We want to add a guitar capo to our range, for steel-string players who change key between songs on stage. They need to put it on, move it or take it off with one hand in about a second, with nothing to adjust from neck to neck. Necks are 43 to 50 mm wide and 20 to 25 mm deep, measured over the strings. The fretboard has the usual 16 inch (406 mm) radius. On a 22 mm neck it has to press the strings down with at least 30 N in total, and working it should take no more than 30 N near the end of whatever the hand holds.

Keep it under 60 g so the guitar doesn't turn neck-heavy, and no more than 16 mm wide along the neck, because the fretting hand works right beside it. It must not scratch or dent the lacquer. It lives with sweat, a gig bag and the odd hot car. Some people will grip it as hard as they can, say 150 N, or lean on it with 70 N while it's on the neck, and neither may bend it. I'd like it to last a working player ten years, about 100,000 operations.

We expect to sell 100,000 a year at a middle price, so cost matters, but it should feel solid and look good in a shop window. We're an ordinary accessories maker with our own assembly and finishing. Around us we can call on machine shops, pressworkers, plastics and rubber moulders, foundries and die casters, forges, spring and fastener makers, extruders and platers.

**Design reasoning**

**What one hand and six strings ask for**

The clamp must open past 25 mm, close on anything down to 20 mm, and still press with 30 N on a 22 mm neck. The hand may give only 30 N. So the handle must be much longer than the jaw, and the force must not climb steeply as the jaws open. Two abuse loads size the metal: a 150 N grip and 70 N on the bar.

**A sprung clamp, not a screw or a strap**

A screw clamp holds well, but 5 mm between a thin and a thick neck is six turns of a 0.8 mm thread, which isn't a one-second job. An elastic strap must be stretched and hooked again for each neck, usually with two hands. A sprung clamp adjusts itself. I choose two arms that don't cross: squeezing the handles parts the jaws.

The body carries the string bar, a short handle and a slotted post. The lever carries the neck jaw and the long handle. It turns on a rivet in the post. Its handle ends 74 mm from the pivot, and the middle of the neck pad has a lever of 23 mm.

**Where to put the spring inside 16 mm**

The obvious place for a torsion coil is round the rivet. Square to the rivet, the coil needs 9.2 mm when wound. Two lug walls of 1.5 mm, two cheeks of 1.4 mm and 1.9 mm of rivet ends bring the total to 16.9 mm, which is too wide. So the coil lies beside the rivet in the same slot, leaning 3° so that its end turns lie along the cheeks, and the lever's single lug has the pivot to itself. The body is then 12.5 mm wide and the capo 14.4 mm over the rivet.

The price is that coil and pivot have different centres, so the spring's hook slides about 5 mm along the handle as it opens. It is greased.

**Sizing the spring**

The coil has 3.4 turns of 2 mm wire, 16 mm outside, and gives about 17 N·mm a degree. With 10° of preload it is wound about 45° when the lever stands at 29° and the pads are 23 mm apart. That is 45 × 17 = 765 N·mm, or 18 N at the hook, 42 mm from the coil's centre. The hook is 53 mm out from the pivot, so the pad gets 18 × 53 / 23, about 40 N.

Fully open, at 45°, it is wound 64°, or 1,090 N·mm. That makes 25 N at the hook and about 21 N for a hand 65 mm out.

The bending stress averages 1,390 MPa, 70% of the wire's 1,980 MPa. Wire of 1.8 mm at the same torque would bear 1,900 MPa, so it is ruled out.

The short leg sits in a cast pocket of the body. The hook wraps round the end of a rib on the lever. That end is undercut against the handle's face, so off the neck the hook draws up under it and holds the jaws about 5 mm apart at their nearest point. There is no metal heel.

**Arms: stiff, light and painted**

The bar must press six strings evenly. Its section is about 4.7 mm thick halfway along, less the pad's pocket, with I = 73 mm⁴. Under 40 N at 28 mm, aluminium bends 40 × 28³ / (3 × 71,000 × 73) = 0.06 mm. Glass-filled nylon at 9 GPa would bend about 0.45 mm and creep. Zinc casts well, but the two arms are about 40 g in aluminium and would be nearly 100 g in zinc.

So both arms are pressure die castings in A380, drilled, tumbled and painted. At 100,000 a year the tools pay, and casting gives pockets and ribs without machining.

The body's die parts in its middle plane. One slanting slide forms the slot, the spring's pocket and the string pad's pocket, so all three must release along one line. The short handle is cored from both sides to a 2.5 mm web, which saves mass and keeps the walls even.

The lever's die parts along the middle of its narrow sides, which keeps the outer face clean. The undercut end of the rib follows the die's pull, so it needs no slide.

**Where a hard grip goes**

A low swelling on the lever meets the short handle at 45°, about 62 mm from the pivot. A grip at the handle's end is then at most 12 mm beyond the stop: 150 × 12 = 1,800 N·mm on a section 11 × 3.4 mm with rounded edges, or about 90 MPa. Most of the grip passes straight from handle to handle.

**A pivot that stays free**

The steel rivet is cold-headed and nickel-plated. Its 4.4 mm shank runs in 4.5 mm holes and steps down to 2.9 mm at the near cheek. Rolling its hollow tail clamps that cheek against the step, not against the lug, which keeps 0.35 mm of side play at the pivot before the cheek is drawn in.

**What touches the guitar and the hand**

Both pads are compression-moulded EPDM of 50 Shore A. The string pad is 55 mm long and hollowed to the fretboard's 406 mm radius. Its end at the post rises 7.6 mm as a stop for the fretboard's edge. The post slopes down over the neck, and without the stop I estimate that a neck pushed home would touch its paint about 3 mm from the bar's root; the stop holds the neck at 3.7 mm. The neck pad is thicker at its pivot end, which brings the two faces nearly parallel on a 23 mm neck. Each pad is keyed and glued to its arm.

Two injection-moulded ABS inlays close the cored handle and give it a dimpled grip.

There are no catalogue parts. The spring and rivet are made to drawing by specialists.

**Putting it together**

1. Glue the inlays and the string pad into the body, and the neck pad onto the lever.
2. Slide the relaxed spring into the slot, short leg first.
3. Grease the hook, lay it over the rib's end and push the lug home, which winds the preload.
4. Line up the holes with a pilot pin, push it out with the rivet and roll the tail.
5. Cycle the capo and check its force on a dummy neck.

**Check against the brief**

- **One hand, no adjustment:** nothing needs adjusting, as the lever's swing covers necks of 20 to 25 mm. A one-handed change in about a second isn't shown; players must be timed with a sample.
- **Necks:** met. Fully open, the pads stand 29 mm apart at the neck pad's middle and 26 mm at its heel. The string pad outreaches a 50 mm neck.
- **30 N on a 22 mm neck:** about 40 N as sized above, but not shown at worst. With 3° less preload, the pads 1 mm nearer than in the sizing above (2° less winding) and a 50 mm neck against the string pad's stop, where its middle has a lever of 28.5 mm, 40 × 17 / 42 × 53 / 28.5 gives about 30 N, which leaves nothing for the spring's rate tolerance or friction at the hook; to be confirmed on the dummy neck. On a 20 mm neck it can fall to about 27 N. More force needs a stronger spring, so the springs that replace the coil must give it.
- **Hand force of 30 N:** met, about 22 N at the highest preload.
- **Mass:** met, 52 g from the volumes.
- **Width:** met, 14.4 mm, or 14.5 mm painted.
- **150 N grip, 70 N on the bar:** to be tested. The worked stresses are 90 MPa in the lever's end and about 20 MPa in the bar, against a yield near 160 MPa.
- **100,000 operations:** missed on paper. On the coil's pivot side the hook's force has 7 mm more lever, so the stress there is about 1,600 MPa, 80% of the wire's strength. The spring relies on presetting, and I don't rate it for that many full squeezes until it has been cycled. Handbooks allow only about 55% for 100,000 windings, and the thicker wire that this calls for needs a coil too big to fit between the neck and the open lever. So before release two compression springs between the handles must take its place; they have still to be sized for the 30 N on the strings and the 30 N at the hand, fitted within the 16 mm and the 60 g, and cycled. The model doesn't have them yet; it still has the torsion coil.
- **Lacquer:** to be tested. Rubber takes all the clamping force, and the string pad's stop keeps a neck that lies on the pad about 0.5 mm off the painted post. But the stop is soft and low: a hard push, or a neck that goes in clear of the string pad, may still reach the paint, and rubber may stain. Before release the stop must be tried on a 50 mm neck, and the rubber left clamped on lacquer in the warm.
- **Sweat and heat:** to be tested. The hook slides on paint and will wear it, so the new springs must be seated where they don't rub on paint.
- **Price:** not costed.

There are some other weak spots. If the open lever is let go off the neck, it snaps shut pad on pad. I estimate 220 MPa at the handle's root, so it may set slightly. That is above the yield, and the root must be made thicker before release. Prising the shut handles apart may bend the lever from about 180 N, also an estimate. The hollowed pad won't seat the middle strings of a flat classical fretboard. Its rim is only 1.6 to 2.5 mm thick. The lever's narrow sides have no draft and may drag in the die; they must be given some before it is cut.

design.py (build123d, millimetres) builds the pieces and their assembly, and ends with product, the parts list, where each made piece names the folder of its shop programs. Its other words: bodies: what moves as one, the first standing still; joins: how the copies of a body hold; joints: a tree, each at 0 in the pose drawn; stops: copies that meet at the end of a range; springs: their two ends; order: each copy with the way it comes from, and how far; show: about six seconds of the product at work; stands: false if it is held, hung or bolted down; set: formed after fitting; yearly: how many are made in a year; spec: the ratings, loads, sizes and flows of such a product.

FILE: design.py
"""Trigger capo: a lever rocks on a rivet in the body's slotted post, and a torsion spring clamps the neck between the padded jaws.

The spring's hook slides toward the pivot as the jaws close. Off the neck it draws up under the undercut end of the lever's rib,
and the pull of its leg holds the jaws a little apart. A lever that is let go swings on against this pull, and lands pad on pad.
"""
from math import acos, atan2, degrees, sqrt

from build123d import *


# The arms lie in XY, with the pivot at the origin and +Z toward the near side. Corners are (x, y, radius).
WIDTH = 12.5
LEVER_WIDTH, BODY_EDGE, LEVER_EDGE = 11, 0.6, 1
DRAFT, CORE_DRAFT = 1.5, 5
INSIDE_R, ROOT_R, GLUE_GAP, COAT = 0.8, 0.4, 0.2, 0.04
OPENING = 45  # degrees; the neck pad's middle then stands 29 from the string pad
ON_NECK = 29  # degrees, over the frets and strings of a neck 22 deep
PADS_MEET = -11.7  # degrees

# Body
THROAT, BAR_LEAN, TIP_THICK = (-22, -8), 20.5, 5.5
BAR_LIP = [(55.5, 0, 0.2), (55.8, 0.7, 0.8), (57.8, 0.7, 0.8)]  # from the throat; it lies against the end of the pad
BAR_BACK = [(-16.5, -34.5, 110), (-33.5, -7, 39)]
SHORT_HANDLE = [(-58.5, 0.5, 10), (-62.5, -10.5, 2.5), (-70.5, -10, 6), (-71, 6, 12), (-59.5, 10, 10), (-42, 5.3, 40)]
POST_TOP = [(-23.5, 7.5, 8), (-16.5, 1.5, 8), (4.5, 9.6, 6.4), (5, -6, 6.4)]
SLOT, SLIDE_PULL = 9.7, -25  # the slot's width at the pivot, and the way that it widens
# From the tip of the spring's short leg, along that pull. The tip bears on the cast pocket's floor, and the leg under its lip.
LEG_POCKET = [(5.8, 1.5, ROOT_R), (-1, 1.3, 1), (-1, -1, 1), (9.5, -1.3, ROOT_R)]
SLOT_MOUTH = [(11, -4.5, 0), (70, -4.5, 0), (70, 22, 0), (-7.5, 22, 0)]  # open toward the neck too
PIVOT_HOLE, TAIL_HOLE, COUNTERSINK = 4.5, 3, 5
LEDGE, CORE_R, WEB = 0.8, 1.2, 2.5  # the handle is cored out under the inlays

# Lever
KNEE, JAW_LENGTH, JAW_THICK, JAW_BEVEL, JAW_LEAN = (6.7, 3), 40.7, 3.4, 2.2, -13.5
NOSE_THICK, NOSE_R = 2.2, 3  # the jaw's tip, and its rounded corners
NECK_JAW = [(0, 0, 9.5), (JAW_LENGTH, 0, 0), (JAW_LENGTH, NOSE_THICK, 0),
            (JAW_LENGTH - JAW_BEVEL, JAW_THICK, 1.5), (-2.4, JAW_THICK, 14)]  # from the knee
LONG_HANDLE = [(-3.3, 26, 180), (-20.8, 44, 200), (-39.5, 61.5, 5), (-45.5, 58.8, 1.3),
               (-44.4, 56.6, 1.2), (-40, 57.2, 1.5), (-23.5, 42, 200), (-7.3, 23.5, 200)]
LEVER_PULL = 10  # its die opens this way
LUG = [(7, -4, 0), (8, 4, 0), (-3.5, 3.5, 3.4), (-3.5, -3.5, 3.4)]
GUSSET, GUSSET_WIDTH = [(8, 2, 0), (3.3, 13, 0), (1, 2, 0)], 7.5  # from the lug up the handle
SIDE_PLAY = 0.35  # of the painted lug at the pivot; the tapers leave 0.1 to 0.25 at its rim
LUG_NARROWS, LUG_TAPER = 145, 2  # nearly as the slot does, so that it keeps its play as it turns
LUG_WIDTH = SLOT - SIDE_PLAY - 4 * COAT
SEAT_NEAR = Vector(-26.5, 43)  # the spring bears on the inner face next to this point
# On the inner face, measured from that seat:
RIB = [(-3.1, -1.5, 0), (0.7, 4.2, 0.6), (-29, 4.7, 3), (-35.5, 1.7, 0)]  # stiffens the handle; its undercut end catches the hook
STOP = [(5, -2, 0), (9.5, 3.3, 2), (14, 3.8, 2), (20.5, -2, 0)]  # a low swelling where the handles meet
RIB_WIDTH, STOP_WIDTH, STOP_TAPER = 2.5, 8.4, 30

# Spring: 17 N mm a degree, which clamps a neck 22 deep with 40 N. Fully open it is wound 64 degrees in all, and the coil bears
# 1390 MPa (70% of the wire's strength), 1590 on the pivot's side. It is preset beyond that, so it takes no set in use.
WIRE, COIL_R, PITCH, TURNS = 2, 7, 2.02, 3
COIL = Vector(-12, 1.2, -0.1)
COIL_LEAN = 3  # degrees; its end turns then lie along the cheeks
SHORT_LEG, LEG_SLOPE, HOOK_BEND, HOOK_END = 12.5, -20, 190, 4
PRELOAD = 10  # degrees, within 3 either way after presetting

# Rivet: solid through both sides of the lug; the near cheek is clinched against its shoulder, so the lug stays free
ROLL_D, ROLL_HIGH, BORE, BORE_DEEP = 4.5, 0.5, 2, 0.6
RIVET_PLAY, HEAD_D, HEAD_HIGH, HEAD_RIM, HEAD_FILLET, BORE_CONE = 0.1, 7, 1.4, 0.5, 0.2, 0.6
SHANK_R, TAIL_R, SHOULDER = ((size - RIVET_PLAY) / 2 for size in (PIVOT_HOLE, TAIL_HOLE, SLOT))

# Pads: the string pad's tongue keys into the bar, and the jaw's tongue, which also stiffens it, into the neck pad
PAD_LENGTH, PAD_WIDTH, PAD_HIGH, PAD_TAPER, PAD_AT = 55, 10.5, 1.6, 20, 28
FRETBOARD_R = 406  # 16 inch fretboard
NECK_PAD = [(-12.5, 0, 0), (-11.3, 3.5, 0.5), (-4.5, 3.5, 30), (8, 1.9, 15), (11.5, 2, 0.8), (12, 0, 0)]
NECK_PAD_WIDTH, NECK_PAD_AT = 9.5, 27.5
# The string pad's end rises along the post, and keeps the neck off its paint
NECK_STOP, NECK_STOP_WIDTH = [(-27.4, 0, 0), (-26.1, 6.2, 0.5), (-24.4, 7.6, 0.5), (-24.1, 0, 0)], 10.2
STRING_TONGUE = [(-24.5, 0.5, 0), (-24, -2, 1), (21.5, -2, 1), (25, 0.5, 0)]
JAW_TONGUE = [(-22, -1, 0), (-22, 5, 0), (-17, 1.7, 4), (6, 0.6, 1), (9, -1, 0)]
TONGUE_WIDTH, NECK_PAD_TAPER = 6, 5

# Inlays
INLAY = [(-30, 4.8, 0.5), (-23.7, -11.3, 0.5), (-28.5, -10.8, 9), (-40.5, -2.3, 32), (-58.4, 1.3, 12),
         (-64, -10.4, 2.3), (-68.5, -6.5, 5), (-68.5, 2, 10), (-61.5, 9, 9), (-44, 3.3, 38)]
INLAY_THICK = 1.5
BORDER, FIELD_HIGH, PANEL_HIGH = 0.6, 0.3, 0.5
PANEL_LEFT, PANEL_RIGHT, PANEL_REACH = (-48, 2), (-35.7, 1), 12
DIMPLE_R, DIMPLE_DEEP, DIMPLE_PITCH, DIMPLE_GRID = 0.4, 0.25, 1.5, (28, 23)


def way(angle):
    return Vector(1, 0).rotate(Axis.Z, angle)


def slanted(start, lean, down, across=0):
    """The point (x, y) so far down a leaning line, and so far to its right."""
    point = Vector(start) + Vector(across, -down).rotate(Axis.Z, lean)
    return point.X, point.Y


def outline(corners):
    with BuildSketch() as sketch:
        with BuildLine():
            FilletPolyline([c[:2] for c in corners], radius=[c[2] for c in corners], close=True)
        make_face()
    return sketch.face()


def inset(face, amount):
    with BuildSketch() as sketch:
        add(face)
        offset(amount=-amount)
    return sketch.face()


def boss(face, height, taper, edge=0):
    """The face raised along Z, with tapering sides and a rounded edge."""
    with BuildPart() as part:
        extrude(face, height, dir=(0, 0, 1))
        draft(part.faces().filter_by(Axis.Z, reverse=True), Plane((0, 0), z_dir=(0, 0, height)), taper)
        if edge:
            fillet(part.edges().group_by(Axis.Z)[-1 if height > 0 else 0], edge)
    return part.part


def fin(profile, width, origin, angle, taper=DRAFT, edge=0):
    """A profile that has this width at the origin and narrows toward the angle, with rounded edges."""
    with BuildPart() as part:
        extrude(profile, width / 2, both=True)
        draft(part.faces().filter_by(Axis.Z), Plane(origin, z_dir=way(angle)), taper)
        if edge:
            fillet(part.edges().filter_by(Axis.Z, reverse=True), edge)
    return part.part


# The arms' outlines, and the faces that carry the pads and the spring
BAR_TIP = [(*slanted(THROAT, BAR_LEAN, down, out), radius) for down, out, radius in BAR_LIP]
TIP_X, TIP_Y, _ = BAR_TIP[-1]
BODY_SIDE = outline([(*THROAT, 0.5), *BAR_TIP, (TIP_X - TIP_THICK, TIP_Y, 2.5), *BAR_BACK, *SHORT_HANDLE, *POST_TOP])
LEVER_SIDE = outline([(*slanted(KNEE, JAW_LEAN, down, out), radius) for down, out, radius in NECK_JAW] + LONG_HANDLE)
BAR = Plane(slanted(THROAT, BAR_LEAN, PAD_AT), x_dir=way(BAR_LEAN - 90), z_dir=way(BAR_LEAN))
JAW = Plane(slanted(KNEE, JAW_LEAN, NECK_PAD_AT), x_dir=way(JAW_LEAN - 90), z_dir=-way(JAW_LEAN))
SEAT_POINT = LEVER_SIDE.wire().closest_points(SEAT_NEAR)[0]
SEAT = Plane(SEAT_POINT, x_dir=(SEAT_POINT - SEAT_NEAR).rotate(Axis.Z, 90))

# The spring's hook bears on the seat; its long leg is the tangent from there to the coil.
HOOK = SEAT.from_local_coords((0, WIRE / 2, COIL.Z))
REACH = HOOK - COIL
LEG_ANGLE = degrees(atan2(REACH.Y, REACH.X) - acos(COIL_R / REACH.length)) + 90 - LEG_SLOPE
WOUND = 360 * TURNS + LEG_ANGLE
HOOK_R = PITCH * WOUND / 720
LONG_LEG = sqrt(REACH.length**2 - COIL_R**2) - HOOK_R
LEG_TIP = Vector(slanted(COIL, LEG_SLOPE, COIL_R, -SHORT_LEG))


def slot():
    """The room between the cheeks, with the pocket for the spring's short leg in its back wall."""
    return fin(Location(LEG_TIP, SLIDE_PULL) * outline(LEG_POCKET + SLOT_MOUTH), SLOT, (0, 0), SLIDE_PULL + 180, edge=INSIDE_R)


def tongue(corners, taper, gap=0):
    """A key along X that narrows upward by the taper or, with a gap, the groove that takes it."""
    with BuildPart() as part:
        with BuildSketch(Plane.XZ):
            add(outline(corners))
            offset(amount=gap, kind=Kind.INTERSECTION)
        extrude(amount=TONGUE_WIDTH / 2 + gap, both=True)
        draft(part.faces().filter_by(Axis.Y), Plane.XY, taper)
        fillet([e for e in part.edges().filter_by(Axis.Y, reverse=True) if e.center().Z * taper > 1], INSIDE_R)
    return part.part


def pad_pocket():
    return BAR * tongue(STRING_TONGUE, -CORE_DRAFT, GLUE_GAP)


def body_casting():
    recess = inset(outline(INLAY), -GLUE_GAP)
    core = inset(inset(outline(INLAY), LEDGE + CORE_R), -CORE_R)
    with BuildPart() as body:
        add(boss(BODY_SIDE, WIDTH / 2, DRAFT, BODY_EDGE))
        with Locations((0, 0, WIDTH / 2)):
            add(boss(recess, -INLAY_THICK, CORE_DRAFT), mode=Mode.SUBTRACT)
            add(boss(core, (WEB - WIDTH) / 2, CORE_DRAFT, INSIDE_R), mode=Mode.SUBTRACT)
        mirror(about=Plane.XY)
        add([slot(), pad_pocket()], mode=Mode.SUBTRACT)
    return body.part


def make_body():
    with BuildPart() as body:
        add(body_casting())
        Hole(TAIL_HOLE / 2)
        with Locations(Plane.YX.offset(WIDTH / 2)):
            CounterSinkHole(PIVOT_HOLE / 2, COUNTERSINK / 2, WIDTH / 2, 90)
    return body.part


def lever_casting():
    inward, through_jaw = LEVER_PULL + 180, Axis(JAW.origin, JAW.z_dir)
    with BuildPart() as stop:
        add(SEAT * fin(outline(STOP), STOP_WIDTH, (0, 0), 90, STOP_TAPER, LEVER_EDGE))
        extrude(BODY_SIDE.rotate(Axis.Z, -OPENING), WIDTH / 2, both=True, mode=Mode.SUBTRACT)
    with BuildPart() as lever:
        extrude(LEVER_SIDE, LEVER_WIDTH / 2, both=True)
        fillet(lever.edges().filter_by(through_jaw), NOSE_R)
        fillet(lever.faces().filter_by(Axis.Z).edges().filter_by(through_jaw, reverse=True), LEVER_EDGE)
        add([fin(Rot(Z=LEVER_PULL) * outline(LUG), LUG_WIDTH, (0, 0), LUG_NARROWS, LUG_TAPER),
             fin(Rot(Z=LEVER_PULL) * outline(GUSSET), GUSSET_WIDTH, (0, 0), inward),
             fin(SEAT * outline(RIB), RIB_WIDTH, SEAT.origin, inward, edge=ROOT_R), stop.part])
        fillet(lever.edges(Select.NEW), ROOT_R)
        add(JAW * tongue(JAW_TONGUE, CORE_DRAFT))
    return lever.part


def make_lever():
    with BuildPart() as lever:
        add(lever_casting())
        with Locations(Plane.YX.offset(LUG_WIDTH / 2)):
            CounterSinkHole(PIVOT_HOLE / 2, COUNTERSINK / 2, SLOT, 90)
    return lever.part


def make_spring():
    coil = Helix(PITCH, 2 * HOOK_R, COIL_R, (0, 0, -HOOK_R), lefthand=True).rotate(Axis.Z, LEG_ANGLE - 90)
    with BuildLine(Plane(coil @ 0, x_dir=way(LEG_ANGLE), z_dir=way(LEG_ANGLE - 90))) as long_leg:
        Line((0, 0), (LONG_LEG, 0))
        CenterArc((LONG_LEG, HOOK_R), HOOK_R, -90, HOOK_BEND)
        Line(*(slanted((LONG_LEG, HOOK_R), HOOK_BEND, HOOK_R, along) for along in (0, HOOK_END)))
    with BuildPart() as spring:
        with BuildSketch(Plane(coil @ 0, z_dir=way(LEG_ANGLE))) as section:
            Circle(WIRE / 2)
        sweep(path=coil, is_frenet=True)
        extrude(spring.faces().filter_by(Axis.X), SHORT_LEG)
        sweep(section.sketch, long_leg.wire())
    return spring.part


def make_rivet():
    side = WIDTH / 2
    with BuildPart() as rivet:
        with BuildSketch(Plane.XZ) as half:
            with BuildLine():
                outside = Polyline((HEAD_D / 2, -side - HEAD_RIM), (HEAD_D / 2, -side), (SHANK_R, -side),
                                   (SHANK_R, SHOULDER), (TAIL_R, SHOULDER), (TAIL_R, side), (ROLL_D / 2, side))
                inside = Polyline((BORE / 2, side), (BORE / 2, side - BORE_DEEP), (0, side - BORE_DEEP - BORE_CONE), (0, -side - HEAD_HIGH))
                SagittaArc(outside @ 1, inside @ 0, -ROLL_HIGH)
                TangentArc(inside @ 1, outside @ 0, tangent=(1, 0))
            make_face()
            fillet(half.vertices().sort_by(Axis.Y)[1:4], HEAD_FILLET)
        revolve()
    return rivet.part


def make_string_pad():
    with BuildPart() as pad:
        with BuildSketch():
            Rectangle(PAD_LENGTH, PAD_WIDTH)
        extrude(amount=2 * PAD_HIGH, taper=PAD_TAPER)
        with Locations((0, 0, PAD_HIGH + FRETBOARD_R)):
            Cylinder(FRETBOARD_R, WIDTH, rotation=(90, 0, 0), mode=Mode.SUBTRACT)
        add(tongue(STRING_TONGUE, -CORE_DRAFT))
        add(Plane.XZ * fin(outline(NECK_STOP), NECK_STOP_WIDTH, (0, 0), 90))
    return pad.part


def make_neck_pad():
    with BuildPart() as pad:
        extrude(Plane.XZ * outline(NECK_PAD), NECK_PAD_WIDTH / 2, both=True)
        draft(pad.faces().filter_by(Axis.Y), Plane.XY, NECK_PAD_TAPER)
        add(tongue(JAW_TONGUE, CORE_DRAFT, GLUE_GAP), mode=Mode.SUBTRACT)
    return pad.part


def make_near_inlay():
    """A plain border round two dimpled fields, with a smooth panel between them."""
    field = inset(outline(INLAY), BORDER)
    with BuildSketch() as panel:
        Polygon(slanted(PANEL_LEFT, 0, -PANEL_REACH), slanted(PANEL_LEFT, 0, PANEL_REACH),
                slanted(PANEL_RIGHT, BAR_LEAN, PANEL_REACH), slanted(PANEL_RIGHT, BAR_LEAN, -PANEL_REACH), align=None)
        add(field, mode=Mode.INTERSECT)
    left, right = (inset(face, DIMPLE_R) for face in (field - panel.face()).faces().sort_by(Axis.X))
    with BuildPart() as inlay:
        add(boss(outline(INLAY), -INLAY_THICK, CORE_DRAFT))
        add(boss(field, FIELD_HIGH, CORE_DRAFT))
        add(boss(panel.face(), PANEL_HIGH, CORE_DRAFT))
        for room, start, lean in ((left, PANEL_LEFT, 0), (right, PANEL_RIGHT, BAR_LEAN)):
            grid = [(Location(start, lean) * spot).position for spot in GridLocations(DIMPLE_PITCH, DIMPLE_PITCH, *DIMPLE_GRID)]
            with Locations([p + (0, 0, FIELD_HIGH - DIMPLE_DEEP + DIMPLE_R) for p in grid if room.is_inside(p)]):
                Sphere(DIMPLE_R, mode=Mode.SUBTRACT)
    return inlay.part


def make_far_inlay():
    with BuildPart() as inlay:
        mirror(make_near_inlay(), Plane.XY)
    return inlay.part


UPRIGHT = Plane((0, 0, -TIP_Y), x_dir=(0, -1, 0), z_dir=(-1, 0, 0))
placed = UPRIGHT.from_local_coords


def toward(angle):
    return placed(way(angle)) - UPRIGHT.origin


if __name__ == "__main__":
    upright = Location(UPRIGHT)
    assembly = Compound(children=[
        upright * make_body(),  # Body-1
        upright * make_lever(),  # Lever-1
        upright * Location(COIL, REACH, -COIL_LEAN) * Rot(Z=LEG_SLOPE) * make_spring(),  # Spring-1
        upright * make_rivet(),  # Rivet-1
        upright * Location(BAR) * make_string_pad(),  # String pad-1
        upright * Location(JAW) * make_neck_pad(),  # Neck pad-1
        upright * Location((0, 0, WIDTH / 2)) * make_near_inlay(),  # Near inlay-1
        upright * Location((0, 0, -WIDTH / 2)) * make_far_inlay(),  # Far inlay-1
    ])

RED = "#b01e2c paint"
product = {
    "name": "Trigger capo", "yearly": 100000, "stands": False,
    "pieces": {
        "Body": {"folder": "body", "material": "aluminium A380", "finish": RED},
        "Lever": {"folder": "lever", "material": "aluminium A380", "finish": RED},
        "Spring": {"folder": "spring", "material": "spring steel", "finish": "nickel"},  # cold-drawn wire to EN 10270-1 DH
        "Rivet": {"folder": "rivet", "material": "cold-heading steel C10C", "finish": "nickel", "set": True},
        "String pad": {"folder": "string_pad", "material": "rubber EPDM", "finish": "black rubber"},
        "Neck pad": {"folder": "neck_pad", "material": "rubber EPDM", "finish": "black rubber"},
        "Near inlay": {"folder": "near_inlay", "material": "ABS", "finish": "black plastic"},
        "Far inlay": {"folder": "far_inlay", "material": "ABS", "finish": "black plastic"}},
    "bodies": {"body": ["Body-1"], "lever": ["Lever-1", "Neck pad-1"]},
    "joins": [["Rivet-1", "Body-1", "stake"],  # its hollow tail is rolled over
              ["Neck pad-1", "Lever-1", "glue"], ["String pad-1", "Body-1", "glue"],  # the rubber is primed first
              ["Near inlay-1", "Body-1", "glue"], ["Far inlay-1", "Body-1", "glue"]],
    "joints": [{"name": "squeeze", "type": "hinge", "on": "body", "moves": "lever",
                "at": UPRIGHT.origin, "axis": UPRIGHT.z_dir, "range": [PADS_MEET, OPENING]}],
    "stops": [{"joint": "squeeze", "at": PADS_MEET, "between": ["Neck pad-1", "String pad-1"]},
              {"joint": "squeeze", "at": OPENING, "between": ["Lever-1", "Body-1"]}],
    "springs": [{"copy": "Spring-1", "from": ["body", placed(LEG_TIP)],
                 "to": ["lever", placed(HOOK)]}],  # the hook is greased, and slides 5 along the lever as it opens
    "order": [
        {"put": ["Body-1"]},
        {"put": ["Near inlay-1"], "from": [-1, 0, 0], "travel": 10},
        {"put": ["Far inlay-1"], "from": [1, 0, 0], "travel": 10},
        {"put": ["String pad-1"], "from": toward(0), "travel": 35},
        {"group": "padded lever", "steps": [{"put": ["Lever-1"]}, {"put": ["Neck pad-1"], "from": -toward(JAW_LEAN), "travel": 10}]},
        {"put": ["Spring-1"], "from": toward(SLIDE_PULL), "travel": 35},  # it goes in relaxed, and the lever winds it up going home
        {"put": ["@padded lever"], "from": toward(LEVER_PULL), "travel": 25},
        {"put": ["Rivet-1"], "from": [1, 0, 0], "travel": 18}],  # it pushes out a pilot pin that holds the holes in line
    "show": [{"move": {"squeeze": angle}, "seconds": 1.5} for angle in (OPENING, ON_NECK, OPENING, 0)],
    # The arms are rated above the spring's own forces: for a hard squeeze, and for a hand that leans on the clamped bar.
    "spec": {"loads": [{"joint": "squeeze", "newtons": 150}, {"on": "String pad-1", "newtons": 70, "way": -toward(BAR_LEAN)}]},
}
